We sell science construction kits to schools and to parents of children from ten years up.
We need a solar hydraulic robot kit: a four-wheeled robot with two gripping hands that a child builds, fills with water and runs on light.

1. Volume: 100,000 kits a year.
2. It runs on light alone, with no battery, in direct sun or under a 50 to 100 W halogen lamp.
3. Built, and without loose hose and leads, it is at most 210 mm long, 110 mm wide and 125 mm high with its solar panel level. It weighs at most 180 g.
4. On a smooth table it rolls at 40 mm/s or more, while its hands open and close by themselves every 2 to 4 seconds.
5. The hands open to at least 45 mm. They hold a foam or card block 15 to 30 mm wide, weighing up to 5 g, that a child hands to them.
6. It keeps rolling with such a block in its hands. If something bigger jams them, nothing breaks.
7. The child can see the water at work, and fills the robot with tap water.
8. The panel turns by hand from level to at least 50 degrees, and stays where it is put.
9. The child builds it with one small screwdriver, with no soldering and no liquid glue.
10. The pieces serve for other builds too, so leave spare holes for our usual 3.6 mm pegs.
11. It must pass EN 71-1 and ASTM F963.
12. We mould plastics and rubber, cut and stamp sheet, saw, turn and plate small metal parts, and pack. Suppliers make our tools, springs, die castings, circuit boards, motors, solar cells, hose and fasteners.

**Design reasoning**

**What the light has to do**

1. *Power.* A 47 x 58 mm panel gives 1.2 V and 0.36 W in full sun, about 13% of the 2.7 W that falls on it. It runs an 8 x 16 mm motor of 0.3 W, wound to make 9,500 rpm unloaded on this panel in full sun. I expect it to give 0.15 mN m at 2,500 rpm. Everything below is sized on that.

2. *One motor for wheels and hands.* The hands ask 17 mN m at the crank: 1 N of work and 0.5 N of seal and water drag on a lever of up to 9.3 mm make 14, and the pins take the rest. Rolling asks 3 more. At 299:1 and 65% efficiency the motor gives 0.15 x 299 x 0.65 = 29 mN m against those 20. A second motor would need a second gear train, and wheels and hands can share one speed.

3. *Spur gears, not a worm.* A worm drive at about 35% would leave 0.15 x 299 x 0.35 = 16 mN m, too little. The train is 34/9 x 38/9 x 38/9 x 40/9 at module 0.5. The motor lies lengthwise, so its pinion drives a face gear. Over a whole turn the crank asks about 12 mN m on average. With a 40 mN m stall the motor then makes 9,500 x (1 - 12/40) = 6,650 rpm, so the crank turns at 6,650 / 299 = 22 rpm, one hand cycle in 2.7 s.

4. *Wheels at crank speed.* A 20-tooth gear on each end of the crank shaft drives two 14-tooth idlers, and these drive 20-tooth wheel gears. A 40 mm wheel at 22 rpm rolls at 46 mm/s. All four wheels are one moulding, fitted either way round, with a ribbed tread and no tyre.

**From turning to gripping, through water**

5. *Stroke.* The crank's throw is 5 mm. Rockers with arms of 22 and 33 mm make 10 x 33/22 = 15 mm of it at the master rod, and 14.8 mm is used. The rod's end moves on an arc, so the master barrel swings on two pins. The slave barrel is held level by a clip.

6. *Equal bores.* Both cylinders have an 8 mm bore, so one barrel, piston, seal and end clip serve twice. An 11 mm slave would push harder but move only 14.8 x (8/11)² = 7.8 mm, and the hands would open about half as far. The barrels are clear polycarbonate, so the water shows. Each piston has a two-lipped EPDM cap, one lip for pressure and one for suction.

7. *The hose is the relief.* A full stroke moves 50 x 14.8 = 740 mm³. The soft 3 x 4.5 mm hose swells by that much at about 1.5 bar, an estimate to be tested. That is 7.5 N on a piston. If the whole stroke is held, the crank needs about 7.5/14.8 x 7.4² x 1.3 = 36 mN m before friction, and 36 x 17/14 + 3 = 47 with the pins and the wheels, against a 40 mN m stall, so the robot stops. With a 30 mm block about the last 40% of the stroke is held, and it should run on. A relief valve would add a leak path and a setting for a child to get wrong.

8. *Arms.* The slave's push link drives one half of a crossbar, and gear sectors make the other half follow. A second push link would also do it, but the sectors add no piece. A guide link steers each forearm, so the arm swings out as its shoulder goes back. The tips run from 1 to 53 mm apart.

**Holding the head up**

9. The panel tray turns on two split pivots. Their four prongs press with 7 N each at 2.3 mm radius: with friction of 0.35 they hold 22 N mm. The head's weight asks 0.3 N x 27 mm = 8. Lugs meet a block in each neck arm at both ends of the tilt.

**Pieces a child can press together**

10. Most fixed pegs are 3.6 mm, and they crush small ribs in their sockets, so grip depends little on the mould's exact size. Running pins have 0.15 mm of play. Split pins that carry a moving piece have prongs at least 4.1 mm long, which spring past the catch.

11. At this volume nearly everything is injection moulded. Housings, arms and head are ABS with walls of mostly 1.2 mm. Gears, clips and many snapping pieces are acetal. Headed pins are PA6, unlike the plastics that turn on them.

**Making**

- Injection moulding: walls drafted 0.6 degrees as a rule. Openings under barbs and hooks let the core form them without slides. Barrels, pistons, slave rod and hands do need slides.
- Compression moulding: piston caps, parted at the waist so that no flash lies on a lip.
- Hexagon shaft: sawn from unleaded S235 bar, chamfered, tumbled and zinc plated.
- Foam pads: die cut from double-sided tape.
- Bought: motor with leads, panel with spring terminals, hose, two 2 x 20 mm pins, two 2.2 x 9.5 mm screws and lead plugs.

**Assembly and service**

1. Put round shafts, front block and rear lug in the right housing half. Snap on its idlers, push in the right crank gear with the hexagon shaft, then add the inner gears, top block and motor. The two halves pinch the leads, so a pull doesn't reach the solder.
2. Close the left half, drive two screws, and fit the left idlers and crank gear.
3. Slide each end clip on its rod, press on the piston, cap it, oil it with silicone, and snap on the barrel.
4. Fill under water: slave drawn full to its clip, master bottomed, then push on the hose. The two stops meter the charge.
5. Mount the slave and press the brackets on its fork. Press the gripper together on the bench, set it on the front block and clip on the push link.
6. Fit links, rockers and wheel gears. Drop the master's T-bar into the rockers with the rod upright, swing it down and pin it. Press on the wheels.
7. Build the head, snap it between the neck arms, and plug the leads into the springs.

A notch beside each master barrel pin lets a screwdriver lever it out.

**Check against the brief**

1. Volume: the processes chosen suit 100,000 kits a year, but it isn't shown until family tools, cavities and press hours are planned.
2. Light only: met in layout, with no battery or switch. Running under the lamp is to be tested.
3. Size: met at 183 x 98 x 111 mm. At full tilt the head rises to about 160 mm, and the leads loop some 70 mm behind. Mass: 135 g estimated, to be weighed.
4. Speed: 46 mm/s and 2.7 s calculated with working hands, to be tested. Over a whole turn the crank asks only about 1.5 x 29.6 / 2π x 17/14 + 3 = 12 mN m, and the motor turns it at 22 rpm. Empty hands, without the 1 N of work, ask only about 0.5 x 29.6 / 2π x 17/14 + 3 = 6 mN m: 9,500 x (1 - 6/40) / 299 = 27 rpm, for 57 mm/s and a cycle of 2.2 s. These are means over a turn; where the hands ask most, the robot slows for a moment to about 33 mm/s. That is below the 40 asked, so the buyer must say whether the mean counts; if not, the motor must be stronger. The motor is wound slow for the hands' sake. Wound for 14,000 rpm unloaded, it would make some 14,000 - 7,000 x 12/29 = 11,100 rpm, and a cycle would last 1.6 s, when it must last 2. With more turns of thinner wire the stall at 1.2 V falls as the speed does, from 0.3 to 0.3 x 9,500 / 14,000 = 0.204 mN m. That is 0.204 x 299 x 0.65 = 40 mN m at the crank, twice the 20 that hands and wheels ask at most. Hard wheels may slip on a very smooth table; if they do, they need rubber tyres.
5. Opening: met, 53 mm. Holding 5 g stays open. On a 30 mm block I expect 0.2 N or more at each hand. Pin play lets shut hands be pushed back to about 10 mm, so thinner blocks would be loose, and a 15 mm one is held by only the last 0.9 mm of stroke. That is 0.9 x 7.5/14.8 = 0.46 N at the slave and, as the tips part by 5.6 mm for each 1 mm of it, 0.46/5.6 = 0.08 N at each hand before seal drag. With friction of 0.35 the block needs 0.05/(2 x 0.35) = 0.07 N, so the arms need tighter pins or the fingertips soft pads.
6. Rolling with a 30 mm block: to be tested. A rigid piece much over 41 mm stalls the robot. That nothing breaks is to be tested.
7. Visible water: met. The fill depends on the child's care, as the slave's fork clears its end clip by only 0.7 mm. If children's fills fall short, the fork must be cut back there.
8. Tilt: met, from 2.5 degrees below level to 62.5 above. The hold is calculated, to be tested after wear and after creep in the sun's heat, which may take at most (22 - 8)/22 = 64% of the prongs' press.
9. One screwdriver: met in layout. Pressing forces for a ten-year-old are to be tested.
10. Spare holes: provided in forearms, neck, housing and rear lug; fit to be tested.
11. Toy standards: to be tested.

design.py (build123d, millimetres) builds the pieces and their assembly, and ends with product, the parts list, where each made piece names the folder of its shop programs. Its other words: bodies: what moves as one, the first standing still; joins: how the copies of a body hold; joints: a tree, each at 0 in the pose drawn; flexible: thin and springy; stops: copies that meet at the end of a range; loops: pins that close a linkage; couples: gears, screws, belts and cables; rolls: how it runs on the floor; cables: drawn only; order: each copy with the way it comes from, and how far; show: about six seconds of the product at work; along: threaded on before the wire is fixed; tube: a soft hose that may be pinched shut; slings: cloth or cord fast to two bodies; yearly: how many are made in a year; spec: the ratings, loads, sizes and flows of such a product; turn: leaves its place by turning; drives: what moves each axis; tools: tool points with their payload. Part 1 of 3:

FILE: design.py
"""Solar and hydraulic robot kit, built as the four-wheeled gripper.

x runs across (the robot's left is +x), y backward, z up. One motor turns all four wheels and two cranks;
the cranks rock the master piston, water moves the slave piston, and that closes and opens the hands.
"""

import math

from build123d import *


SIDE, TOP, FRONT = Plane.YZ, Plane.XY, Plane.XZ  # sketches in (y, z), (x, y) and (x, z)
ADD, CUT, KEEP = Mode.ADD, Mode.SUBTRACT, Mode.INTERSECT
O = (0, 0)


def eye(u, v, r):
    """A round end of an outline, given by its centre. Other nodes are corners: (u, v) or (u, v, radius)."""
    return u, v, r, "centre"


def polar(at, length, angle):
    return at[0] + length * math.cos(math.radians(angle)), at[1] + length * math.sin(math.radians(angle))


def heading(a, b):
    return math.degrees(math.atan2(b[1] - a[1], b[0] - a[0]))


def apex(a, b, length, hand):
    """The point that lies length from both a and b, to the left (1) or right (-1) of the way from a to b."""
    return polar(a, length, heading(a, b) + hand * math.degrees(math.acos(math.dist(a, b) / 2 / length)))


def between(a, b):
    return b[0] - a[0], b[1] - a[1]


def rect(u0, u1, v0, v1, *radius):
    return [(u0, v0, *radius), (u1, v0, *radius), (u1, v1, *radius), (u0, v1, *radius)]


def mirrored(nodes):
    """A symmetric outline from its +x half."""
    return nodes + [(-n[0], *n[1:]) for n in nodes[::-1]]


# The kit's pins and fits
DRAFT, SHUT_OFF = 0.6, 3  # on the plastic, and on a window's sides where steel shuts on steel
WALL = 1.2
COVE, RIB_COVE = WALL / 2, 0.5  # inside corners between walls, and at the roots of webs
PIN = 3.6
PLAY = 0.15  # on the diameter of a running pin
GRIP, SLIP = 0.02, 0.04  # between the ribs, a round peg is just tight and a tenon just free
CRUSH, RIB_R, RIB_ANGLES = 0.1, 0.25, (30, 150, 270)  # each rib of a socket stands CRUSH into its peg
SLOT_FLOAT, SLOT_PLAY = 0.3, 0.1  # a slotted socket lets its peg lie this far each way along it, and has this play between its ribbed flats
NIP = 0.04  # on each side of what the housing halves trap
END_PLAY = 0.15
BARB_R, BARB_L, BARB_HALF, SLOT = 2.1, 1.3, 1, 1.3
SPLIT_L = 4.1  # from a slot's root to the catch: each prong gives 0.32, at about 3% of strain
HOUSING_SPLIT_L, NECK_SPLIT_L = 4.5, 5.1  # longer in ABS, which springs back from less; the neck's eye is the tightest
BARB_ROOM = 4.9
BARB_WINDOW = [(1, -1.1), (2.55, -1.1), (2.8, -0.4), (2.8, 0.4), (2.55, 1.1), (1, 1.1)]  # from the pin's axis, at the catch
WELL_D = 5.6  # round the foot of a short split pin
GATE_DIMPLE = 0.5  # sinks the stub of a gear's gate
LINK_T = 4.5
COLLAR_D, COLLAR_T = 5.2, 1.2
BEARING_L = LINK_T  # of a link on a snap pin
STEP = COLLAR_T + END_PLAY  # between two pinned links
AXLE_PIN_L = 10
AXLE_D, AXLE_HEAD_D, AXLE_DEPTH = 4.6, 6.6, 4.9
AXLE_BEARING, SLEEVE_D, SLEEVE_L = 5.9, 7, 3.7  # a wheel gear's bore runs out from its inner face, and in along its sleeve

# Wheels and outer gears
WHEEL_R, TREAD_W, TREAD_RIBS, TREAD_DEPTH, RIM_R = 20, 10.5, 50, 0.6, 18.25
HUB_R, HUB_L = 12.4, 5.8
WHEEL_PEG_L = 2.9
WEB_X, WEB_T, WEB_TOP = 7, 1.35, TREAD_W - 0.8
WEB_POST_D, WEB_POST_FREE_D = 4.6, 4.25  # at the hub's floor, and where the post leaves the webs
WEB_PEGS = [(WEB_X, 0), (-WEB_X, 0)]
WEB_POST, WEB_HALF, WEB_BEND = eye(WEB_X, 0, WEB_POST_D / 2), WEB_T / 2, 0.8
# One quarter of the webs, from the box at the rim past the post and round both spokes
WEB = [(19, 2), (14.4, 2, 0.4), (14.4, WEB_HALF, WEB_BEND), (WEB_X + 2.4, WEB_HALF, WEB_BEND), WEB_POST, (WEB_X + WEB_HALF, 2.4, WEB_BEND),
    (WEB_X + WEB_HALF, 4.6, WEB_BEND), (18, 6), (17.8, 7.3), (7.4, 5.9, WEB_BEND), (4, 12.8, WEB_BEND), (5.5, 18.3), (4.2, 18.6), (2.6, 12.7, 1),
    (WEB_X - WEB_HALF, 5, 1), (WEB_X - WEB_HALF, 2.4, WEB_BEND)]
WEB_BOX_ROOM = (15.5, 17.4, -0.9, 0.9)
HUB_PEGS = [polar((0, 0), 9, a) for a in (40, 140)]
FRONT_AXLE, REAR_AXLE = (1, WHEEL_R), (60, WHEEL_R)
OUTER_M, OUTER_TEETH, IDLER_TEETH, OUTER_W = 1, 20, 14, 3
OUTER_CENTRES = OUTER_M * (OUTER_TEETH + IDLER_TEETH) / 2 + 0.05
CRANK = (31.4, 34.3)
FRONT_IDLER = apex(FRONT_AXLE, CRANK, OUTER_CENTRES, 1)
REAR_IDLER = apex(CRANK, REAR_AXLE, OUTER_CENTRES, -1)
GEAR_X = 16.7  # inner face of the outer gears
SHOULDER_X = GEAR_X - 0.2
AXLE_SEAT_X = SHOULDER_X - SLEEVE_L
FLANGE_Z, FLANGE_T, WHEEL_GEAR_L = OUTER_W + 0.2, 1.2, 7.4
DRUM_D, IDLER_L, IDLER_W = 20.6, 5.2, 2.2
IDLER_GATE = (4.8, 0)  # outside the housing's boss
DRUM_GATE = rect(-0.8, 0.8, -11, -9.5)  # a pad on the drum's rim, clear of the wheel and the idler
THROW, CRANK_ANGLE = 5, -38
CRANK_PIN = polar(CRANK, THROW, CRANK_ANGLE)
JOURNAL_D, JOURNAL_L = 5.6, 4.7
DRUM_FLOOR = FLANGE_Z + FLANGE_T
TREAD_EDGE = 0.9

# Gearbox train, 34/9 x 38/9 x 38/9 x 40/9 = 299 to 1
INNER_M = 0.5
PINION_TEETH, GREEN_TEETH, OUTPUT_TEETH, CROWN_TEETH, MOTOR_TEETH = 9, 38, 40, 34, 9
SHIFT, MOTOR_SHIFT = 0.5, 0.45
SHAFT_A = polar(CRANK, INNER_M * (OUTPUT_TEETH + PINION_TEETH) / 2, -20)
SHAFT_B = polar(SHAFT_A, INNER_M * (GREEN_TEETH + PINION_TEETH) / 2, -50)
SHAFT_D, SHAFT_L, SHAFT_X, SHAFT_PLAY = 2, 20, -15, 0.1
HEX_AF, HEX_L, HEX_END_R = 2.5, 40, 1.1
PINION_W, GREEN_PINION_W, GREEN_W, GREEN_WEB, OUTPUT_W, OUTPUT_HUB_L = 3.2, 4.2, 1.7, 1, 2.5, 2.9
GREEN_L = GREEN_PINION_W + GREEN_W
OUTPUT_X = JOURNAL_L - GEAR_X  # against the end of the right crank gear's journal
GREEN_A_X, GREEN_B_X, THRUST_GAP = -12.8, -10.6, 0.02
CROWN_X = GREEN_A_X + GREEN_L + THRUST_GAP
# The crown's teeth reach 0.3 past the motor pinion's pitch line: contact ratio 1.3, backlash 0.1
CROWN_TIP_X, CROWN_DEPTH, CROWN_T = -1.95, 1.1, 1.2
CROWN_FLANKS = [(8.3, 0.49, 0.19), (9.2, 0.72, 0.14)]  # radius, and a tooth's half width there at its root and at its tip
CROWN_FACE = CROWN_TIP_X - CROWN_DEPTH - CROWN_X
CROWN_BACK, CROWN_HUB_D, CROWN_HUB_L = CROWN_FACE - CROWN_T, 5.6, 9.2
SEAT_D, SEAT_NOSES = 4.5, [(3.4, 0.8), (3.6, 3.2)]  # across and long
MOTOR_D, MOTOR_L, MOTOR_Y, MOTOR_SHAFT_D, MOTOR_SHAFT_L = 8, 16, 53.8, 1, 4
MOTOR_Z, TAG_Z, PINION_GRIP = SHAFT_A[1], 1.2, 0.01

# Housing, as seen from the side
HALF, NOSE_HALF, CHEEK_X = 16, 10.5, 8
NOSE_Y, TAIL_Y, DECK_Z, ROOF_Z = -13.5, 73.5, 40.5, 47
ROCKER_PIVOT, BARREL_PIVOT, NECK_FOOT, NECK_HEEL = (13.3, 45.2), (65.5, 71.5), (57.5, 63), (64.3, 65.6)
SLAVE_AXIS = (BARREL_PIVOT[0], 56)
TOWER_R = 3.9
TUB = [(-5.5, DECK_Z, 2), (-5.5, 17, 4), (2, 10, 4), (20, 10, 4), (26, 13, 4), (36, 13, 4), (42, 9, 6), (61, 9, 8), (68.5, 17, 8), (68.5, 29, 4),
    (62.5, 34, 2), (62.5, ROOF_Z), (25, ROOF_Z, 3), (19, DECK_Z, 2)]
NOSE = [(NOSE_Y, DECK_Z, 2.5), (NOSE_Y, 19, 11), (-2, 10, 10), (6, 10), (6, DECK_Z)]
CHIN = [(NOSE_Y, 25.6), *NOSE[1:4], (6, 25.6)]
TAIL = [(56, 42), (TAIL_Y, 42, 3), (TAIL_Y, 20, 6), (66, 12, 4), (56, 12)]
FRONT_LUG = [(-3, 38), (-3, 49.2, 3.5), (6.5, 49.2, 3), (6.5, 38)]
LUG_X, LUG_HOLE = 14, (1.7, 45)
ROCKER_EAR = [(8, 38), eye(*ROCKER_PIVOT, 4.6), (19.5, 38)]
REAR_EAR = [(62, 41.4), eye(66, 44.2, 2.7), (62, 47)]
TOWER_FOOT = [(34, 45), (52, 66.8, 6), (60, 66.8), (60, 45)]
TOWER = [(44, 44), (52, 67.2, 5), eye(*BARREL_PIVOT, TOWER_R), (67.6, 63.3, 2), (62.5, 60.3, 1), (62.5, 44)]
SLAVE_EAR = [(61.5, 50), eye(*SLAVE_AXIS, TOWER_R), (66.4, 63.4), (61.5, 63.4)]
TOWER_ROOMS = [([(47.3, 48.6, 1), (53, 65.4, 1.5), (60.9, 68.2, 0.8), (60.9, 48.6, 1)], HALF - WALL),
    ([(39.2, 48.6, 0.7), (47.4, 58.4, 0.7), (45, 48.6, 0.7)], 11)]
NOSE_PEGS, CHEEK_PEG = [(-10.6, 36), (-10.6, 29), (-5.8, 16.4)], (-2.9, 35.6)
SCREWS = [(12, 17.4), (51.4, 43.2)]
SCREW_SEAT_X = 3.2
SPIGOT_D, SPIGOT_PLAY, SPIGOT_L = 4.2, 0.05, 1
TOWER_SEAT_X = 12.6
NECK_CATCH_X, NECK_HEEL_L = 20.3, 3.6
BLOCK_Z, LUG_Z, BLOCK_T, BLOCK_HALF, BLOCK_NECK = 31.5, 34.5, 4.8, 4, 2.8
SADDLE_Y, TOP_BLOCK_HALF = 39.5, 3.5
TOP_BLOCK_REACH, TOP_EAR_HALF = TOP_BLOCK_HALF + WALL, 2.9  # of its ears
HOUSING_ROOMS = [(TUB, HALF), (NOSE, NOSE_HALF), (TAIL, CHEEK_X)]
JOURNAL_SEAT_X = 13
CRADLE_T, CRADLE_HALF = 1.4, 5.4
CRADLES = [(61.3, HALF - WALL, 2.4), (68, CHEEK_X - WALL, CRADLE_HALF)]  # place, floor, and how far above the motor's axis the root lies free
# Webs that join the front axle's boss fully to the wall beside it, and the rear one's to the motor's cradle
TIE_Y, TIE_Z = TUB[0][0] + WALL / 2, WHEEL_R + 3.2
AXLE_TIES = [[(FRONT_AXLE[0], TIE_Z), (TIE_Y, TIE_Z), (TIE_Y, 17.6), (FRONT_AXLE[0], 12.2)], rect(CRADLES[0][0], CRADLES[0][0] + CRADLE_T, TIE_Z, MOTOR_Z)]

# Rockers and connecting links
LINK_PIN, T_BAR = (35.3, 45), (6, 77.3)
LINK_L = math.dist(CRANK_PIN, LINK_PIN)
LINK_X, LINK_BODY_T, LINK_EYE_T = GEAR_X + FLANGE_Z + FLANGE_T + END_PLAY, 6.8, 2.4
ROCKER_X, ROCKER_FACE_X, ROCKER_LUG_X, ROCKER_ARM_X = 16.3, 22.3, 11.3, 28
ROCKER_BOSS_X = LINK_X + LINK_EYE_T + END_PLAY
ROCKER_CATCH_X, LINK_CATCH_X = 20.85, 26.6
ROCKER = [eye(0, 0, 4), (6.3, 8, 12), (5, 18.5, 10), (-0.5, 26.8, 4), (-8, 26.8, 2), (-7, 19, 20)]  # from its pivot
ROCKER_HEAD = [eye(-14.5, 30.4, 4.5), (-8, 23.4, 2), (1, 23.4, 1), (-2.6, 29, 3), (-2.6, 36.2, 1.2), (-10.5, 36.2, 1.2)]
ROCKER_ARM = [(3, 5.6), (3, 15.5), (9, 12.6, 3), (23.5, 11.6, 2.5), (25.2, 5.6)]
ROCKER_WEB = [(1, 12), (1, 23), (12.4, 12)]
ROCKER_PIN, ROCKER_SEAT = between(ROCKER_PIVOT, LINK_PIN), between(ROCKER_PIVOT, T_BAR)
ROCKER_LUG = ROCKER_HEAD[0][:2]
ROCKER_STEP = 13  # from here back the arm stands clear of the link
# Floor, root and catch of the split pins
CRANK_PIN_LEVELS = (FLANGE_Z, FLANGE_Z + FLANGE_T, LINK_CATCH_X + END_PLAY - GEAR_X - 0.5)
LINK_PIN_LEVELS = (0, LINK_EYE_T, LINK_CATCH_X + END_PLAY - LINK_X)
LINK_CRANK_CATCH = CRANK_PIN_LEVELS[2] + GEAR_X - END_PLAY - LINK_X
IDLER_PIN_LEVELS = (HALF - WALL, SHOULDER_X, GEAR_X + IDLER_L + END_PLAY)
ROCKER_PIN_LEVELS = (HALF - 1.8, HALF, ROCKER_CATCH_X + END_PLAY)
NECK_PIN_LEVELS = (HALF - 2, HALF, NECK_CATCH_X + 0.05)
# Place, levels and the way the prongs spring
HOUSING_PINS = [(FRONT_IDLER, IDLER_PIN_LEVELS, 0), (REAR_IDLER, IDLER_PIN_LEVELS, 0), (ROCKER_PIVOT, ROCKER_PIN_LEVELS, 0),
    (NECK_FOOT, NECK_PIN_LEVELS, heading(NECK_FOOT, NECK_HEEL))]

# Cylinders: s runs from the cross boss toward the mouth
BORE_DRAFT, LIP_R, GUIDE_R = 0.1, 4.2, 3.93  # a polished core
BARREL_R, BORE_R, BORE_END, MOUTH, BOSS_HALF, NOZZLE_L = 5.5, 4, 4.7, 46.3, 7.8, 11
NOZZLE_R, NOZZLE_BARB_R, NOZZLE_BARB_S, NOZZLE_BORE_R = 2.05, 2.4, -8.4, 0.8  # inside the hose
CLIP_L, CLIP_T, NUB_S, NUB_R = 6.5, 1.15, (42.7, 45.2), 6.05
CLIP_GIVE = 0.3  # at each side of the clip, which goes oval as it passes the nubs
T_BAR_FLATS = 2.7
ROD_D, ROD_PEG_L, PISTON_R, PISTON_L, CAP_L = 4.2, 6, 3.2, 19.2, 4
# The pistons' stops meter the water: the slave is drawn full to its end clip, and the hose is pushed on the master, whose piston
# is bottomed and comes out by what the nozzle displaces. That leaves each piston 1 mm or more at both ends of its stroke,
# and the slave's fork 0.7 before the end clip.
NOZZLE_SHOVE = 0.9
SLAVE_S = 21.5  # where each piston's shoulder stands
MASTER_S = (MOUTH - PISTON_L) + (BORE_END + CAP_L) + NOZZLE_SHOVE - SLAVE_S
MASTER_REACH = math.dist(BARREL_PIVOT, T_BAR)
SADDLE_W, SADDLE_THROAT = 5, 4.9
HOSE_D, HOSE_BORE, HOSE_START = 4.5, 3, 4.3
HOSE_WAY = [(3.5, 93, 75), (7, 111, 82), (9, 120.5, 80.5), (11, 129.5, 70), (11.5, 123, 49.5), (7, 105.5, 46), (2.5, 94.5, 51)]
BRACKET_PIN, FORK_HALF, FORK_H = (10.4, 3), 3.8, 7
TENON, TENON_L = (-1.7, 1.7, -1.2, 1.2), 3.5
JAW_GAP, JAW_T = 4.8, 1.2
BUTTON = [(0, -2.9), (1, -2.9), (1.6, -2.1), (1.6, -1.7), (1, -1.7), (1, 0)]  # holds the cap on the piston
CLIP_RIM = MOUTH + 0.05 + CLIP_T - CLIP_L
FORK_REAR, FORK_PIN = 3.5, -11.3

# Arms, as seen from above; the left one
SECTOR_M, SECTOR_TEETH, SECTOR_W = 1.25, 12, 3.4  # of a whole wheel; each sector has four
CARRIER_PIVOT = (SECTOR_M * SECTOR_TEETH / 2 + 0.03, -19)
SHELF_FRONT = CARRIER_PIVOT[1] - 3.5
PLATE_TENON = (-2.4, 2.4, SHELF_FRONT + 1.5, NOSE_Y - 1.3)
SHOULDER, PUSH_PIN, LOBE_PIN, WRIST = (39.5, -19), (23, -16), (11.3, -53.5), (17.3, -59)
ANCHOR = (4.2, -41)
SHELF_H = 6.8
SHELF_Z = BLOCK_Z + SHELF_H
NOSE_TAB, NOSE_TAB_X = rect(SHELF_FRONT + 1, NOSE_Y + 0.5, BLOCK_Z, SHELF_Z - 0.2, 0.4), BLOCK_HALF + 0.05  # steadies the front block
CARRIER_FLOAT = 0.1  # over the plate and under the pin's head, which keep a carrier level
CARRIER_Z, CARRIER_HUB = SHELF_Z + LINK_T + CARRIER_FLOAT, AXLE_PIN_L - LINK_T - 2 * CARRIER_FLOAT
PUSH_Z = SLAVE_AXIS[1] - LINK_T / 2
CARRIER_TOP = PUSH_Z - STEP
FOREARM_Z = 55.7
GUIDE_Z = FOREARM_Z - STEP - LINK_T
PRONG_Z = GUIDE_Z - STEP - LINK_T
PRONG_PEGS, PLATE_FRONT = [(-4, -32.2), (4, -32.2), (0, -46)], -49.5
FOREARM = [eye(0, 0, 4), (-1, -11.5, 6), (-4.3, -21.5, 15), (-16, -41, 2), (-20.2, -42.9, 1), (-23.6, -47, 3), (-28.2, -50.6, 2.2), (-30.8, -43, 6),
    (-32.6, -33.6, 4), (-29.6, -29.8, 3), (-24, -28.3, 1.5), (-13.5, -13.5, 10), (-8.3, -8, 6)]
FOREARM_HOLES = [(-4.2, -7), (-14.2, -24.8), (-27.2, -42.6)]
LOBE_RECESS = [eye(*FOREARM_HOLES[2], 2.4), (-27.4, -48.6, 0.5), (-24.4, -45.6, 0.5)]
FOREARM_ROOMS = [[(-7.6, -10.2, 1), (-2.9, -12, 1), (-5.8, -20.6, 3), (-9.2, -26, 1), (-11, -21, 1), (-15.3, -19, 1), (-12.2, -14.5, 3)],
    [(-11, -29.6, 1), (-16.4, -38.4, 1), (-19.2, -35.6, 1), (-23.5, -34.5, 1), (-22.4, -29.2, 1), (-19, -24.6, 1), (-17, -28.6, 1)]]
WRIST_COLLAR, WRIST_DEPTH = 1, 4.8
HAND_Z = FOREARM_Z + LINK_T + WRIST_COLLAR
FINGER_H, FINGERS, FINGER_DROOP, FINGER_RIDGE, FINGERTIP = 6.8, 3, 5, -2.6, -5.6
FINGER_NOTCH = [(FINGERTIP - 0.5, 2.9), (-3, 2), (-1, 0), (-3, -2), (FINGERTIP - 0.5, -2.9)]  # the lower one clears the prong
FINGER_FRONT = [(5.5, -15), (1.8, -18.4), (FINGER_RIDGE, -19), (FINGERTIP, -18.5), (FINGERTIP, -16.4)]  # from the wrist
TOP_FINGER = [(-4.3, 3.7), (FINGER_RIDGE, 4.4), (3, 3.9), (6.3, 0.5), *FINGER_FRONT, (-2.9, -14), (-2.9, -10.4), (-4.4, -7)]
LOW_FINGER = [(6.1, -4.6), *FINGER_FRONT, (FINGER_RIDGE, -15.8), (2.7, -15.2), (2.7, -4.4)]
HAND_ROOM = [(-2.8, -3.4, 0.5), (0.4, -3.4, 0.5), (0.4, -7.4, 0.6), (2, -7.4, 0.5), (2, -12.8, 0.5), (-1.3, -12.8, 0.5), (-1.3, -9.8, 1),
    (-2.8, -6.6, 1)]
FINGER_PLANE = Plane(Location((0, 0, 0.35), (FINGER_DROOP, 0, 0)))
FOREARM_LOBE, FOREARM_WRIST = between(SHOULDER, LOBE_PIN), between(SHOULDER, WRIST)
WRIST_FLAT = rect(-2.2, 2.2, 1.2, 2.6)  # clocks the hand
PUSH_REACH = (BRACKET_PIN[0] - PUSH_PIN[0], PUSH_PIN[1] - BRACKET_PIN[1])
PLATE_DECK_Y = -28
CARRIER_L, CARRIER_PUSH = SHOULDER[0] - CARRIER_PIVOT[0], between(CARRIER_PIVOT, PUSH_PIN)
CARRIER_RISE = CARRIER_TOP - CARRIER_Z
CARRIER_BELOW = [(-10, 0), (5.5, 0), (9.5, CARRIER_RISE - LINK_T), (45, CARRIER_RISE - LINK_T)]
CARRIER_BOSS = FOREARM_Z - STEP - CARRIER_Z
GUIDE_L = math.dist(ANCHOR, LOBE_PIN)
LOBE_SEAT = 2 * LINK_T + STEP + END_PLAY - AXLE_PIN_L
PRONG_RISE, PRONG_T, PRONG_TIP = 7.5, 3, -88.5
PRONG_BELOW = [(-25, 0), (-62, 0), (-67, PRONG_RISE), (PRONG_TIP - 1, PRONG_RISE)]

# Neck and head; the head's sizes run from its pivot
HEAD_PIVOT, HEAD_TILT = (81, 98), 2.5
NECK_X, NECK_T, NECK_TOP_X, NECK_TOP_T = HALF + 0.1, 5.6, 28, 5
HEAD_EYE_X = NECK_TOP_X + 3.2
TILT = (-5, 60)
# Each prong of the tray's two split pivots is sprung in by PIVOT_PRESS and presses with 7 N: 22 N mm hold a head that weighs 8
PIVOT_D, PIVOT_PRESS, PIVOT_BARB_R = 4.6, 0.1, 2.55
STOP_Y, STOP_REACH, STOP_X = -3.4, (5.6, 9.2), 26.25  # two lugs on each side of the tray meet a block inside the neck arm
NECK = [eye(*NECK_FOOT, 3.9), (84.3, 78.5, 1), (84, 82.5, 1), (78, 87.5, 1), eye(*HEAD_PIVOT, 3.9), (88.3, 88.5, 1), (92.5, 81.5, 2), (93.3, 74.5, 4),
    (85.5, 63.5, 3), (76.6, 60.5, 6)]
NECK_INSIDE = [(NECK_X, 50), (NECK_X, 82), (NECK_TOP_X, 87.5), (NECK_TOP_X, 110)]
NECK_STOP, NECK_STOP_X = polar(BARREL_PIVOT, TOWER_R + 3.95, -10), 9
NECK_SPARE_HOLE, NECK_SPARE_PEG = (88.6, 74.8), (72.5, 64.2)
TRAY_HALF, TRAY_FRONT, TRAY_REAR, TRAY_TOP, TRAY_FLOOR = 26, -56.5, 13.3, 3.9, 2.3
FIN = [(-45.5, 0.5), (-44, -4), (-38, -9.3, 2), (-34, -9.6, 4), (6, -2), (6, 0.5)]
PANEL_HALF, PANEL_FRONT, PANEL_REAR, PANEL_T, BUSBAR_Y = 23.6, -54.6, 3.6, 2, -23.5
PAD_L, PAD_W, PAD_T, PAD_YS = 40, 8, 1, (-43, -8)
PANEL_Z = TRAY_FLOOR + PAD_T
FRAME_Z = PANEL_Z + PANEL_T + 0.05
FRAME_HALF, FRAME_INNER, FRAME_SPLIT = 27.7, 22.5, 1.5
FRAME_BELOW = [(-57, 0.9), (-52.6, -1.7), (-34.7, -1.7), (-27, 4), (7, 4), (8.6, FRAME_Z), (14, FRAME_Z)]
FRAME_ABOVE = [(14, 8.3), (6.4, 8.4), (-31.7, 11.3), (-49, 10.6), (-53.5, 8.7), (-56.3, 6.4), (-57, 4.2)]
FRAME_PEGS = [(6.5, 8.8), (20, 8.4)]
HOOK_Y, HOOK_W, FLANGE_FRONT = -48.5, 3, -56.2
SPRING_X, SPRING_Y, SPRING_L, SPRING_D, SPRING_BORE = 13.7, 8.8, 4.2, 3, 1.6
SPRING_Z = TRAY_TOP + SPRING_D / 2
EYE_X, EYE_Y, EYE_Z, EYE_R, EYE_T, EYE_HUB_L = 16.3, -65.7, -8.7, 10, 4, 8
PUPIL_R, LID_R, LID_RISE, LID_CHORD, LID_T, LID_DEPTH, LID_SLANT = 6.2, 11.6, 2.6, 4.4, 2.4, 4.2, 28
LID_PEG_D, LID_PEGS = 1.8, [polar((0, 0), 8, a) for a in (60, 120)]
STALK_PEGS, STALK_H = [(-8, -41), (8, -41)], 4.4
TRAY = mirrored([(TRAY_HALF, TRAY_FRONT, 1), (TRAY_HALF, 6.5, 2), (25.2, TRAY_REAR, 0.6)])
TRAY_HOLLOW, TRAY_HOLLOW_H = rect(-24.4, 24.4, TRAY_FRONT + 4.1, PANEL_REAR + 0.8, 1), TRAY_FLOOR - 1.1
STALK_TOP = EYE_Z + STALK_H / 2
PLUG_L, PLUG_PRESS, PLUG_BEAD = 4, 0.1, 0.25  # each leaf is sprung in by PLUG_PRESS
PUPIL_SEAT = -1


# Outlines and moulded features


def outline(nodes, inset=0.0):
    """A closed face through corners and round ends, moved inward by inset."""
    if sum(a[0] * b[1] - b[0] * a[1] for a, b in zip(nodes, nodes[1:] + nodes[:1])) < -1e-9:
        nodes = nodes[::-1]
    sides = []
    for a, b in zip(nodes, nodes[1:] + nodes[:1]):
        ra, rb = (n[2] if len(n) == 4 else 0 for n in (a, b))
        angle = math.radians(heading(a, b)) - math.asin((rb - ra) / math.dist(a[:2], b[:2]))
        along, out = Vector(math.cos(angle), math.sin(angle)), Vector(math.sin(angle), -math.cos(angle))
        sides.append((Vector(*a[:2]) + out * (ra - inset), along, out))
    joints = []
    for node, (p, d, n), (q, e, m) in zip(nodes, sides[-1:] + sides, sides):
        turn = math.atan2(d.cross(e).Z, d.dot(e))
        if len(node) == 4:
            centre, r = Vector(*node[:2]), node[2] - inset
            joints.append((centre + n * r, centre + n.rotate(Axis.Z, math.degrees(turn) % 360 / 2) * r, centre + m * r))
            continue
        corner = p + d * ((q - p).cross(e).Z / d.cross(e).Z)
        if len(node) == 2:
            joints.append((corner, None, corner))
            continue
        r = max(node[2] - math.copysign(inset, turn), 0.15)
        back = r * math.tan(abs(turn) / 2)
        joints.append((corner - d * back, corner + (e - d).normalized() * r * (1 / math.cos(turn / 2) - 1), corner + e * back))
    edges = []
    for (start, middle, end), following in zip(joints, joints[1:] + joints[:1]):
        if middle is not None:
            edges.append(Edge.make_three_point_arc(start, middle, end))
        edges.append(Edge.make_line(end, following[0]))
    return Face(Wire(edges))


def strip(a, b, width):
    left = heading(a, b) + 90
    return [polar(a, width / 2, left), polar(a, -width / 2, left), polar(b, -width / 2, left), polar(b, width / 2, left)]


def lean(length):
    return abs(length) * math.tan(math.radians(DRAFT))


def shut_off(length):
    return abs(length) * math.tan(math.radians(SHUT_OFF))


def pad(nodes, a, b, plane=TOP, mode=ADD, bevel=0.0, inset=0.0):
    """An outline raised from level a to level b, narrowing by the draft; bevel breaks the edge at b."""
    levels = [(a, inset), (b, inset + lean(b - a) + bevel)]
    if bevel:
        levels.insert(1, (b - math.copysign(bevel, b - a), inset + lean(abs(b - a) - bevel)))
    return loft([plane.offset(h) * outline(nodes, i) for h, i in levels], ruled=True, mode=mode)


def pocket(nodes, a, b, plane=TOP, inset=0.0):
    """A cored room from its mouth a up to its floor b, which meets the walls in a cove."""
    room = pad([n if len(n) > 2 else (*n, inset + COVE + 0.2) for n in nodes], a, b, plane, Mode.PRIVATE, inset=inset)
    add(room.fillet(COVE, room.faces().sort_by(Axis(plane.origin, plane.z_dir))[-1].edges()), mode=CUT)


def rib(nodes, a, b, plane=TOP):
    """A pad that rises from a wall at level a with a cove round its root."""
    foot = pad(nodes, a, a - math.copysign(0.1, b - a), plane, Mode.PRIVATE, inset=-RIB_COVE - 0.1)
    blade = pad(nodes, a, b, plane, Mode.PRIVATE)
    both = foot + blade
    add(both.fillet(RIB_COVE, [e for e in both.edges() if abs(plane.to_local_coords(e @ 0.5).Z - a) < 0.01 and blade.distance_to(e @ 0.5) < 0.01]))


def prism(nodes, a, b, plane=TOP, mode=ADD):
    return extrude(plane.offset(a) * outline(nodes), b - a, dir=plane.z_dir, mode=mode)


def turned(profile, at=(0, 0), plane=TOP, mode=ADD, arc=360, start=0):
    """A profile of (radius, level) revolved about the normal through at."""
    place = plane.location * Pos(*at)
    return revolve(place * Rot(90, 0, 0) * Rot(0, start, 0) * outline(profile), Axis.Z.located(place), arc, mode=mode)


def stud(at, d, a, b, plane=TOP, mode=ADD, bevel=0.0):
    """A round boss or hole, d across at level a and narrowing toward b."""
    r = d / 2 - lean(b - a)
    tip = [(r + lean(bevel), b - math.copysign(bevel, b - a)), (r - bevel, b)] if bevel else [(r, b)]
    return turned([(0, a), (d / 2, a), *tip, (0, b)], at, plane, mode)


def boss(at, d, a, b, plane=TOP):
    """A stud that rises from a wall at level a with a cove round its root."""
    r, sunk = d / 2, a - math.copysign(0.1, b - a)
    turned([(0, sunk), (r + COVE + 0.05, sunk), (r + COVE + 0.05, a), (r, a, COVE), (r - lean(b - a), b), (0, b)], at, plane)


def peg(at, a, b, plane=TOP, d=PIN):
    stud(at, d, a, b, plane, bevel=0.35)


def hole(at, d, a, b, plane=TOP, lead=0.3, taper=True):
    """A cored hole with a lead-in at its mouth a."""
    throat = a + math.copysign(lead, b - a)
    turned([(0, a), (d / 2 + lead, a), (d / 2 - taper * lean(lead), throat), (d / 2 - taper * lean(b - a), b), (0, b)], at, plane, CUT)


def slot(at, toward, width, a, b, plane=TOP, mode=CUT):
    """A cored slot that points at toward, with a lead-in at its mouth a."""
    nodes = [eye(*polar(at, way * SLOT_FLOAT, heading(at, toward)), width / 2) for way in (1, -1)]
    levels = ((a, -0.3), (a + math.copysign(0.3, b - a), 0), (b, lean(b - a)))
    return loft([plane.offset(h) * outline(nodes, i) for h, i in levels], ruled=True, mode=mode)


def ribbed(room, spots, a, b, plane=TOP, taper=True):
    """Cuts room, but leaves a crush rib about each of spots, from the mouth a to the floor b."""
    section = [(0, a), (RIB_R - CRUSH - 0.05, a), (RIB_R, a + math.copysign(0.5, b - a)), (RIB_R + taper * lean(b - a), b), (0, b)]
    add(room.cut(*[turned(section, at, plane, Mode.PRIVATE) for at in spots]), mode=CUT)


def socket(at, a, b, plane=TOP, d=PIN, grip=GRIP, taper=True):
    """A hole for a pressed peg of d. The peg crushes three ribs, which still grip when the hole is 0.1 too large."""
    bore, lead = (d - grip) / 2, 0.3 if d > 3 else 0.15
    throat = a + math.copysign(lead, b - a)
    room = turned([(0, a), (bore + lead, a), (bore, throat), (bore - taper * lean(b - a), b), (0, b)], at, plane, Mode.PRIVATE)
    ribbed(room, [polar(at, d / 2 + RIB_R - CRUSH, angle) for angle in RIB_ANGLES], throat, b, plane, taper)


def slotted_socket(at, toward, a, b, plane=TOP):
    """A socket that points at the round one of its pattern, and grips its peg between a rib on each flat."""
    spots = [polar(at, PIN / 2 + RIB_R - CRUSH, heading(at, toward) + angle) for angle in (90, -90)]
    ribbed(slot(at, toward, PIN + SLOT_PLAY, a, b, plane, Mode.PRIVATE), spots, a + math.copysign(0.3, b - a), b, plane)


def mortise(u0, u1, v0, v1, a, b, plane=TOP, play=SLIP):
    """A socket for a tenon of these sizes, with a rib on each side."""
    back, u, v = RIB_R - CRUSH, (u0 + u1) / 2, (v0 + v1) / 2
    room = pad(rect(u0, u1, v0, v1), a, b, plane, Mode.PRIVATE, inset=-play / 2)
    ribbed(room, [(u, v0 - back), (u, v1 + back), (u0 - back, v), (u1 + back, v)], a, b, plane)


def hexagon_bore(a, b):
    """Keyed on the hexagon shaft, and held along it by ribs on three flats."""
    spots = [polar(O, HEX_AF / 2 + RIB_R - CRUSH, angle) for angle in RIB_ANGLES]
    ribbed(prism(hexagon(HEX_AF + SLIP), a, b, mode=Mode.PRIVATE), spots, a, b, taper=False)
    throat = a + math.copysign(0.5, b - a)
    turned([(0, a), (1.75, a), (1.2, throat), (0, throat)], mode=CUT)


def pivot_hole(at, a, catch, b, plane=TOP):
    """A running hole entered at a, which narrows as its split pin does, with room for the barbs from catch on to b."""
    hole(at, PIN + PLAY, a, catch, plane)
    if b != catch:
        stud(at, BARB_ROOM, b, catch, plane, CUT)


def barb_windows(at, floor, catch, plane=TOP, turn=0):
    """The two openings under a split pin's barbs, through which the core forms them. Their free sides lean as shut-offs."""
    floor -= COVE
    height, inner = catch - floor, PIN / 2 - 0.08
    blade = Solid.make_loft([(Pos(0, 0, h) * outline(BARB_WINDOW, -shut_off(catch - h))).outer_wire() for h in (floor, catch)], True)
    blade = blade.cut(Solid.make_cone(inner - lean(height), inner, height, Plane.XY.offset(floor)))
    return [plane.location * Pos(*at) * Rot(0, 0, turn + a) * blade for a in (0, 180)]


def slit(at, root, tip, plane=TOP, turn=0, reach=2.3):
    """The slot between two prongs, round at its root."""
    half, mouth = SLOT / 2, SLOT / 2 + lean(tip - root)
    across = Plane(plane.location * Pos(*at) * Rot(0, 0, turn) * FRONT.location)
    prism([(-mouth, tip), (-half, root, 0.55), (half, root, 0.55), (mouth, tip)], -reach, reach, across, CUT)


def split_pin(at, floor, root, catch, plane=TOP, turn=0, prongs=SPLIT_L):
    """A pivot pin on a wall from floor to root, solid up to its two barbed prongs. A short pin stands in a well."""
    foot = min(root, catch - prongs - 0.1)
    if foot < root:
        stud(at, WELL_D, root, foot, plane, CUT)
    stud(at, PIN + 2 * lean(root - foot), foot, catch + BARB_L, plane, bevel=0.25)
    for a in (turn - 30, turn + 150):
        turned([(1.2, catch), (BARB_R, catch), (BARB_R - 0.02, catch + 0.3), (1.5, catch + BARB_L), (1.2, catch + BARB_L)], at, plane, arc=60,
            start=a)
    slit(at, catch - prongs, catch + BARB_L, plane, turn)
    add(barb_windows(at, floor, catch, plane, turn), mode=CUT)


def teeth(module, count, a, b, shift=0.0, backlash=0.1, addendum=1.0, start=0, mode=ADD):
    """An involute spur gear, 20 degrees, with a tooth at the angle start; backlash in modules."""
    pitch, pressure = module * count / 2, math.radians(20)
    base, root, tip = pitch * math.cos(pressure), pitch - module * (1.25 - shift), pitch + module * (addendum + shift)
    involute = lambda angle: math.tan(angle) - angle
    half = lambda r: math.degrees((math.pi / 2 + 2 * shift * math.tan(pressure) - backlash) / count + involute(pressure) - involute(math.acos(min(base / r, 1))))
    low = max(base, root)
    edges = []
    for k in range(count):
        spot = lambda r, hand, step=0: Vector(*polar((0, 0), r, start + (k + step) * 360 / count + hand * half(r)), a)
        for hand in (-1, 1):
            edges.append(Edge.make_three_point_arc(*(spot(r, hand) for r in (low, (low + tip) / 2, tip))))
            if root < low:
                edges.append(Edge.make_line(spot(root, hand), spot(low, hand)))
        edges += [Edge.make_line(spot(tip, -1), spot(tip, 1)), Edge.make_line(spot(root, 1), spot(root, -1, 1))]
    return extrude(Face(Wire(edges)), b - a, dir=(0, 0, 1), mode=mode)


def hexagon(across):
    return [polar((0, 0), across / math.sqrt(3), 60 * k) for k in range(6)]


def handed(side):
    """Turns the left piece into the right one."""
    if side < 0:
        mirror(about=Plane.YZ, mode=Mode.REPLACE)

# Gearbox


def make_housing(side):
    """Half of the gearbox, with the tower that carries both barrels and the neck."""
    inner = HALF - WALL
    with BuildPart() as p:
        for nodes, _ in HOUSING_ROOMS:
            pad(nodes, CHEEK_X, 0, SIDE)
        for nodes, width in ((TUB, HALF), (NOSE, NOSE_HALF), (CHIN, HALF - 0.6), (FRONT_LUG, LUG_X), (ROCKER_EAR, HALF), (TOWER_FOOT, 12.6),
            (SLAVE_EAR, TOWER_SEAT_X), (REAR_EAR, LUG_X), (TOWER, HALF)):
            pad(nodes, CHEEK_X, width, SIDE, bevel=0.5)
        for nodes, width in HOUSING_ROOMS:
            pocket(nodes, 0, width - WALL, SIDE, inset=WALL)
        for nodes, depth in TOWER_ROOMS:
            pocket(nodes, CHEEK_X, depth, SIDE)
        pocket(rect(-1.6, 5.1, 42, 47.8, 2.2), CHEEK_X, LUG_X - WALL, SIDE)
        stud(ROCKER_PIVOT, WELL_D + 1, CHEEK_X, ROCKER_PIN_LEVELS[0], SIDE, CUT)
        pad(NOSE_TAB, NOSE_TAB_X, NOSE_TAB_X + WALL, SIDE)

        # Spare pegs, pockets and holes for the kit's other builds
        pad([(-12.1, 24.3, 0.8), (-11.3, 19.6, 4), (-6.8, 15.5, 0.6), (-6.8, 24.3, 0.8)], HALF, NOSE_HALF, SIDE, CUT)
        pad(rect(-16, -3.4, 8, 22.4, 0.8), 0, 6, SIDE, CUT)
        for at in NOSE_PEGS:
            stud(at, 4.2, NOSE_HALF - 0.6, HALF, SIDE, bevel=0.4)
            stud(at, 1.8, HALF, HALF - 4, SIDE, CUT)
        stud(CHEEK_PEG, 4.2, HALF - 0.6, HALF + 1.2, SIDE, bevel=0.4)
        stud(CHEEK_PEG, 1.8, HALF + 1.2, HALF - 0.2, SIDE, CUT)
        stud(REAR_EAR[1][:2], 2.8, LUG_X, CHEEK_X + 1.2, SIDE, CUT)
        pad(rect(-8.2, -5, 31.8, 33.2), NOSE_HALF - 0.2, HALF - 1, SIDE)
        stud(LUG_HOLE, PIN, LUG_X, LUG_X - WALL, SIDE, CUT)

        # Axle sockets, crank bearing and pivots
        for at, floor, tie in zip((FRONT_AXLE, REAR_AXLE), (11, 10), AXLE_TIES):
            boss(at, SLEEVE_D + 3, inner, AXLE_SEAT_X - WALL, SIDE)
            pad(tie, inner, AXLE_SEAT_X - WALL, SIDE)
            stud(at, AXLE_D + 2.8, inner, AXLE_SEAT_X - AXLE_DEPTH - 1, SIDE)
            rib(rect(at[0] - WALL / 2, at[0] + WALL / 2, floor, at[1]), inner, AXLE_SEAT_X - AXLE_DEPTH, SIDE)
            hole(at, SLEEVE_D + 0.6, HALF, AXLE_SEAT_X, SIDE)
            socket(at, AXLE_SEAT_X, AXLE_SEAT_X - AXLE_DEPTH, SIDE, AXLE_D)
        boss(CRANK, 8.8, inner, JOURNAL_SEAT_X, SIDE)
        stud(CRANK, 8.8, HALF, SHOULDER_X, SIDE)
        hole(CRANK, JOURNAL_D + PLAY, SHOULDER_X, JOURNAL_SEAT_X, SIDE)
        for at in (FRONT_IDLER, REAR_IDLER):
            stud(at, WELL_D + 2.6, HALF, SHOULDER_X, SIDE)
        stud(NECK_FOOT, WELL_D + 2.4, inner + 0.1, NECK_PIN_LEVELS[0], SIDE)  # backs the well of the neck's pin
        for at, levels, turn in HOUSING_PINS:
            split_pin(at, *levels, SIDE, turn, NECK_SPLIT_L if at == NECK_FOOT else HOUSING_SPLIT_L)
        stud(BARREL_PIVOT, COLLAR_D + 0.3, HALF, TOWER_SEAT_X, SIDE, CUT)
        # A notch to lever the pin out
        pad(strip(polar(BARREL_PIVOT, 2.2, -45), polar(BARREL_PIVOT, 6, -45), 2), HALF, TOWER_SEAT_X - 0.8, SIDE, CUT)
        for at in (BARREL_PIVOT, SLAVE_AXIS):
            socket(at, TOWER_SEAT_X, CHEEK_X, SIDE, grip=-GRIP)
        peg(NECK_HEEL, HALF, NECK_X + NECK_HEEL_L, SIDE)
        stud(NECK_HEEL, PIN, CHEEK_X, inner, SIDE, CUT)

        # Shaft seats and motor cradle
        # The crown's thrust goes through the green gear behind it to the right seat, so all their end play is on the left.
        left = side > 0
        seats = (CROWN_X + CROWN_HUB_L + 0.25, GREEN_B_X + GREEN_L + 0.15) if left else (THRUST_GAP - GREEN_A_X, 0.15 - GREEN_B_X)
        # The shafts are pressed in the right seats. The left ones have play, so that the spigots alone locate the halves,
        # and slim noses, which clear the crown's gate and its rim.
        for at, face, (nose_d, nose) in zip((SHAFT_A, SHAFT_B), seats, SEAT_NOSES):
            boss(at, SEAT_D, inner, face + nose * left, SIDE)
            if left:
                stud(at, nose_d + 2 * lean(SHAFT_X + SHAFT_L - face), face + nose, face, SIDE)
            floor = SHAFT_X + SHAFT_L + 0.1 if left else 0.1 - SHAFT_X
            hole(at, SHAFT_D + 2 * lean(floor - face) + (PLAY if left else -NIP), face, floor, SIDE, 0.2)
        for y, top, free in CRADLES:
            pad(rect(y, y + CRADLE_T, MOTOR_Z - CRADLE_HALF, MOTOR_Z + CRADLE_HALF), top, 0, SIDE)
            rib(rect(y, y + CRADLE_T, MOTOR_Z - CRADLE_HALF, MOTOR_Z + free), top, 0, SIDE)
        rib(rect(MOTOR_Y - 1.2, MOTOR_Y + 0.1, MOTOR_Z + 3.1, MOTOR_Z + CRADLE_HALF), inner, 0, SIDE)
        pad(rect(MOTOR_Y + MOTOR_L - 0.6, MOTOR_Y + MOTOR_L + 1.3, MOTOR_Z - CRADLE_HALF, MOTOR_Z - 2.4), CHEEK_X - WALL, 0, SIDE)
        turned([(0, -MOTOR_Y), (MOTOR_D / 2 - 0.02, -MOTOR_Y), (MOTOR_D / 2 - 0.02, -MOTOR_Y - MOTOR_L), (0, -MOTOR_Y - MOTOR_L)], (0, MOTOR_Z),
            FRONT, CUT)

        # Screw bosses; those of the right half have spigots. The left half has a round seat by the gears and a slot at the front
        stud(SCREWS[1], 7.2, HALF - 0.5, HALF + 1.4, SIDE, bevel=0.3)
        for at, top in zip(SCREWS, (HALF, HALF + 1.4)):
            boss(at, 7.4 if left else 6.4, inner, 0, SIDE)
            if left:
                hole(at, 4.9, top, SCREW_SEAT_X, SIDE)
                stud(at, 2.45, SCREW_SEAT_X, 0, SIDE, CUT)
            else:
                stud(at, SPIGOT_D, 0, -SPIGOT_L, SIDE, bevel=0.3)
                hole(at, 1.8, -SPIGOT_L, 7.2, SIDE, 0.2)
                hole(at, PIN, top, 8.4, SIDE)
        if left:
            hole(SCREWS[1], SPIGOT_D + SPIGOT_PLAY, 0, SPIGOT_L + 0.2, SIDE)
            slot(*SCREWS, SPIGOT_D + SPIGOT_PLAY, 0, SPIGOT_L + 0.2, SIDE)

        # Notches in the rim for the blocks, the lug and the leads
        prism(rect(NOSE_Y - 1, NOSE_Y + 3, BLOCK_Z, SHELF_Z), 0, BLOCK_NECK - NIP, SIDE, CUT)
        prism(rect(TAIL_Y - 3, TAIL_Y + 1, LUG_Z, LUG_Z + BLOCK_T), 0, BLOCK_NECK - NIP, SIDE, CUT)
        pad(rect(SADDLE_Y - TOP_BLOCK_HALF - 0.05, SADDLE_Y + TOP_BLOCK_HALF + 0.05, ROOF_Z - 3, ROOF_Z + 1), 0, TOP_BLOCK_HALF + 0.03, SIDE, CUT)
        for z in (MOTOR_Z - TAG_Z, MOTOR_Z + TAG_Z):  # the halves pinch each lead, so that a pull doesn't reach its tag
            prism(rect(TAIL_Y - 3, TAIL_Y + 1, z - 0.6, z + 0.6), 0, 0.4, SIDE, CUT)
        handed(side)
    return p.part


def make_housing_left():
    return make_housing(1)


def make_housing_right():
    return make_housing(-1)


def trapped_tail(wall_face, way):
    """Neck and flange of a block that the housing halves trap in their rim."""
    return [(BLOCK_HALF, wall_face), (BLOCK_NECK, wall_face), (BLOCK_NECK, wall_face + way * (WALL + 0.1)),
        (BLOCK_HALF, wall_face + way * (WALL + 0.1)), (BLOCK_HALF, wall_face + way * (WALL + 1.8))]


def make_front_block():
    with BuildPart() as p:
        pad(mirrored([(BLOCK_HALF, SHELF_FRONT, 1), *trapped_tail(NOSE_Y - 0.05, 1)]), 0, SHELF_H)
        mortise(*PLATE_TENON, SHELF_H, 0)
    return p.part


def make_rear_lug():
    with BuildPart() as p:
        pad(mirrored([(BLOCK_HALF, 13.5, 3.5), *trapped_tail(0.05, -1)]), 0, BLOCK_T)
        for y in (3.4, 9.6):
            socket((0, y), BLOCK_T, 0)
    return p.part


def make_top_block():
    """A socket for the saddle, trapped in the roof: two ears lie under it, and two on it take the push of the saddle's peg."""
    h = TOP_BLOCK_HALF
    with BuildPart() as p:
        prism(rect(-h, h, -h, h, 0.5), -WALL - 0.05, 0)
        prism(rect(-TOP_BLOCK_REACH, TOP_BLOCK_REACH, -h, h, 1), -WALL - 2.05, -WALL - 0.05)
        for side in (1, -1):
            prism(rect(-TOP_EAR_HALF, TOP_EAR_HALF, side * (SADDLE_W / 2 + 0.1), side * TOP_BLOCK_REACH, 0.3), 0, WALL)
        socket(O, 0, -WALL - 2.05)
    return p.part


def make_motor():
    """Brushed motor, 8 x 16, its shaft along +z."""
    with BuildPart() as p:
        Cylinder(MOTOR_D / 2, MOTOR_L, align=(Align.CENTER, Align.CENTER, Align.MAX))
        chamfer(p.edges().filter_by(GeomType.CIRCLE), 0.3)
        Cylinder(MOTOR_SHAFT_D / 2 + 0.02, MOTOR_L - 2, align=(Align.CENTER, Align.CENTER, Align.MAX), mode=CUT)
        for y in (-TAG_Z, TAG_Z):  # solder tags
            prism(rect(-0.5, 0.5, y - 0.2, y + 0.2), -MOTOR_L - 1.2, -MOTOR_L)
    return p.part


def make_motor_shaft():
    with BuildPart() as p:
        with Locations((0, 0, MOTOR_SHAFT_L)):
            Cylinder(MOTOR_SHAFT_D / 2, MOTOR_SHAFT_L + MOTOR_L - 2.1, align=(Align.CENTER, Align.CENTER, Align.MAX))
    return p.part


def make_pinion():
    with BuildPart() as p:
        teeth(INNER_M, MOTOR_TEETH, 0, PINION_W, MOTOR_SHIFT, addendum=0.85)
        socket(O, 0, PINION_W, d=MOTOR_SHAFT_D, grip=PINION_GRIP, taper=False)
    return p.part


def shaft_bore(length):
    """Parallel, so that the gear can't tip on its shaft."""
    hole(O, SHAFT_D + SHAFT_PLAY, length, 0, lead=0.15, taper=False)
    turned([(0, 0), (SHAFT_D / 2 + 0.2, 0), (SHAFT_D / 2, 0.2), (0, 0.2)], mode=CUT)


def make_green_gear():
    """A wheel and its pinion, free on a round shaft; the gate lies on the sunk web."""
    with BuildPart() as p:
        teeth(INNER_M, PINION_TEETH, 0, GREEN_PINION_W, SHIFT, addendum=0.85)
        teeth(INNER_M, GREEN_TEETH, GREEN_PINION_W, GREEN_L, -SHIFT)
        turned(rect(2.4, 7.4, GREEN_PINION_W + GREEN_WEB, GREEN_L), mode=CUT)
        shaft_bore(GREEN_L)
    return p.part


def make_crown_gear():
    """Face teeth for the motor's pinion, whose flanks lean more toward the rim, and a pinion of its own."""
    tip = CROWN_FACE + CROWN_DEPTH
    with BuildPart() as p:
        teeth(INNER_M, PINION_TEETH, 0, CROWN_BACK, SHIFT, addendum=0.85)
        stud(O, 2 * CROWN_FLANKS[1][0] + 0.2, CROWN_BACK, CROWN_FACE)
        stud(O, CROWN_HUB_D, CROWN_FACE, CROWN_HUB_L)
        tooth = loft([SIDE.offset(r) * outline([(-root, CROWN_FACE), (root, CROWN_FACE), (land, tip), (-land, tip)]) for r, root, land in CROWN_FLANKS],
            ruled=True, mode=Mode.PRIVATE)
        with PolarLocations(0, CROWN_TEETH):
            add(tooth)
        shaft_bore(CROWN_HUB_L)
    return p.part


def make_output_gear():
    """Pressed along the hexagon shaft until it meets the right crank gear's journal."""
    with BuildPart() as p:
        teeth(INNER_M, OUTPUT_TEETH, 0, OUTPUT_W, -SHIFT)
        stud(O, 15.6, OUTPUT_W, WALL, mode=CUT)
        stud(O, 4.9, WALL, OUTPUT_HUB_L)
        hexagon_bore(0, OUTPUT_HUB_L)
    return p.part


def make_hex_shaft():
    """Chamfered at both ends; it bottoms in the crank gears."""
    end, r = HEX_L / 2, HEX_END_R
    with BuildPart() as p:
        prism(hexagon(HEX_AF), -end, end)
        turned([(0, -end), (r, -end), (r + 1, 1 - end), (r + 1, end - 1), (r, end), (0, end)], mode=KEEP)
    return p.part


def make_round_shaft():
    with BuildPart() as p:
        Cylinder(SHAFT_D / 2, SHAFT_L, align=(Align.CENTER, Align.CENTER, Align.MIN))
        chamfer(p.edges().filter_by(GeomType.CIRCLE), 0.2)
    return p.part


def make_screw():
    """Pan-head tapping screw, 2.2 x 9.5."""
    with BuildPart() as p:
        turned([(0, -9.5), (0.2, -9.5), (1.1, -7.74), (1.1, 0), (2.1, 0), (2.1, 1.06), (1.4, 1.83), (0, 1.83)])
        for a in (0, 90):
            prism(strip(polar(O, 1, a), polar(O, -1, a), 0.5), 0.8, 2, mode=CUT)
    return p.part


# Outer gears and wheels


def make_crank_gear():
    """Its hub is the journal of the hexagon shaft; the crank pin stands on its face."""
    with BuildPart() as p:
        teeth(OUTER_M, OUTER_TEETH, 0, FLANGE_Z, -0.2)
        stud(O, 15.2, 0, FLANGE_Z, mode=CUT)
        stud(O, 22.2, FLANGE_Z, FLANGE_Z + FLANGE_T, bevel=0.3)
        stud(O, JOURNAL_D + 2 * lean(FLANGE_Z), FLANGE_Z, -JOURNAL_L, bevel=0.3)
        for a in (90, 180, 270):
            pad(strip(polar(O, 2.5, a), polar(O, 7.9, a), 1.1), FLANGE_Z, 0)
        fillet([e for e in p.edges() if math.hypot((e @ 0.5).X, (e @ 0.5).Y) < 7.7 and 0.1 < (e @ 0.5).Z < DRUM_FLOOR - 0.1], COVE)
        hexagon_bore(-JOURNAL_L, HEX_L / 2 - GEAR_X)
        split_pin((THROW, 0), *CRANK_PIN_LEVELS, turn=90)
    return p.part


def make_idler():
    with BuildPart() as p:
        teeth(OUTER_M, IDLER_TEETH, 0, IDLER_W, 0.2, addendum=0.9)
        stud(O, 7, IDLER_W, IDLER_L, bevel=0.3)
        pivot_hole(O, 0, IDLER_L, IDLER_L)
        stud(IDLER_GATE, 1.8, 0, GATE_DIMPLE, mode=CUT)
    return p.part


def make_wheel_gear():
    with BuildPart() as p:
        teeth(OUTER_M, OUTER_TEETH, 0, FLANGE_Z, -0.2)
        stud(O, 14.6, 0, FLANGE_Z, mode=CUT)
        stud(O, SLEEVE_D + 2 * lean(FLANGE_Z), FLANGE_Z, -SLEEVE_L, bevel=0.3)
        stud(O, DRUM_D, FLANGE_Z, WHEEL_GEAR_L, bevel=0.3)
        stud(O, DRUM_D - 2.8, WHEEL_GEAR_L, DRUM_FLOOR, mode=CUT)
        stud(O, AXLE_D + 4, DRUM_FLOOR, AXLE_BEARING)
        pad(DRUM_GATE, FLANGE_Z, DRUM_FLOOR)
        for at in WEB_PEGS + HUB_PEGS:  # it takes either face of a wheel
            stud(at, 6.1, FLANGE_Z, WHEEL_GEAR_L)
        for at in WEB_PEGS + HUB_PEGS:
            socket(at, WHEEL_GEAR_L, DRUM_FLOOR)
        hole(O, AXLE_D + PLAY + 2 * lean(AXLE_BEARING + SLEEVE_L), AXLE_BEARING, -SLEEVE_L)
    return p.part


def make_wheel():
    """The tread begins at z = 0; the closed hub points to -z, the webbed face to +z."""
    pitch, base, shoulder = 360 / TREAD_RIBS, WHEEL_R - TREAD_DEPTH, TREAD_W + HUB_L
    ribs = [polar(O, r, (k + f) * pitch) for k in range(TREAD_RIBS)
        for r, f in ((base - 0.1, -0.36), (WHEEL_R, -0.2), (WHEEL_R, 0.2), (base - 0.1, 0.36))]
    floor = WALL - HUB_L
    with BuildPart() as p:
        stud(O, 2 * base + 0.1, TREAD_EDGE, TREAD_W, bevel=0.3)
        pad(ribs, TREAD_EDGE, TREAD_W - 0.6)
        turned([(0, TREAD_EDGE), (base + 0.05, TREAD_EDGE), (base - 1.2, 0), (HUB_R + 1.2, 0), (HUB_R + 0.9, 0.5, RIB_COVE), (HUB_R, 0.5, RIB_COVE),
            (HUB_R - lean(HUB_L), 0.7 - HUB_L), (HUB_R - lean(HUB_L) - 0.7, -HUB_L), (0, -HUB_L)])
        turned([(0, TREAD_W), (RIM_R + 0.1, TREAD_W), (RIM_R - 0.15, WALL, 0.9), (HUB_R - 1.1, 1.6, 1), (HUB_R - 1.3, floor), (0, floor)], mode=CUT)
        room = turned([(0, floor - 0.4), (HUB_R - 0.7, floor - 0.4), (HUB_R - 0.7, 1.1), (RIM_R + 0.5, 1.1), (RIM_R + 0.5, TREAD_W), (0, TREAD_W)],
            mode=Mode.PRIVATE)
        webs = pad([*WEB, WEB_POST, *[(n[0], -n[1], *n[2:]) for n in WEB[::-1]]], floor - 0.2, WEB_TOP, mode=Mode.PRIVATE) & room
        with PolarLocations(0, 2):
            add(webs)
        fillet([e for e in p.edges(Select.NEW) if floor + 0.1 < (e @ 0.5).Z < WEB_TOP - 0.1], COVE)
        fillet(p.edges().filter_by_position(Axis.Z, floor - 0.01, floor + 0.01), RIB_COVE)
        for u in (1, -1):
            pad(rect(u * WEB_BOX_ROOM[0], u * WEB_BOX_ROOM[1], *WEB_BOX_ROOM[2:]), WEB_TOP, 3, mode=CUT)
        boss(O, 6.2, floor, -0.6)
        hole(O, PIN, -HUB_L, -1.8)
        for at in WEB_PEGS:
            stud(at, WEB_POST_FREE_D, WEB_TOP, shoulder)
            peg(at, shoulder, shoulder + WHEEL_PEG_L)
            stud(at, 1.5, shoulder + WHEEL_PEG_L, shoulder - 3, mode=CUT)
        for at in HUB_PEGS:
            peg(at, -HUB_L, -HUB_L - WHEEL_PEG_L)
            stud(at, 1.5, -HUB_L - WHEEL_PEG_L, -HUB_L - 0.5, mode=CUT)
    return p.part


def headed_pin(d, head_d, parallel, length):
    """The shank points to -z from the underside of the head, and tapers beyond its parallel length."""
    tip = d / 2 - lean(length - parallel)
    turned([(0, -length), (tip - 0.4, -length), (tip, 0.4 - length), (d / 2, -parallel), (d / 2, 0), (head_d / 2, 0), (head_d / 2, COLLAR_T, 0.3),
        (0, COLLAR_T)])


def make_wheel_axle():
    """Pressed to the floor of its socket, which sets the wheel gear's end play; it tapers as the gear's bore does."""
    clear = AXLE_BEARING + END_PLAY + GEAR_X - AXLE_SEAT_X
    with BuildPart() as p:
        headed_pin(AXLE_D, AXLE_HEAD_D, clear, clear + AXLE_DEPTH)
        stud(O, AXLE_D + 2 * lean(clear), 0, 0.2 - clear)
    return p.part


def make_axle_pin():
    with BuildPart() as p:
        headed_pin(PIN, COLLAR_D, AXLE_PIN_L - LINK_T + 0.4, AXLE_PIN_L)
    return p.part


def make_snap_pin():
    """The plain end, toward -z, is pressed into one link; the other link turns on the split end."""
    catch = STEP + BEARING_L + END_PLAY
    with BuildPart() as p:
        turned([(0, COLLAR_T), (PIN / 2, COLLAR_T), (PIN / 2 - lean(catch - COLLAR_T), catch), (BARB_R, catch), (BARB_R, catch + 0.3),
            (1.5, catch + BARB_L), (0, catch + BARB_L)])
        for v in (1, -1):
            prism(rect(-3, 3, v * BARB_HALF, v * 3), catch, catch + BARB_L, mode=CUT)
        slit(O, catch - SPLIT_L, catch + BARB_L)
        turned(rect(0, COLLAR_D / 2, 0, COLLAR_T))
        peg(O, 0, -LINK_T)
    return p.part
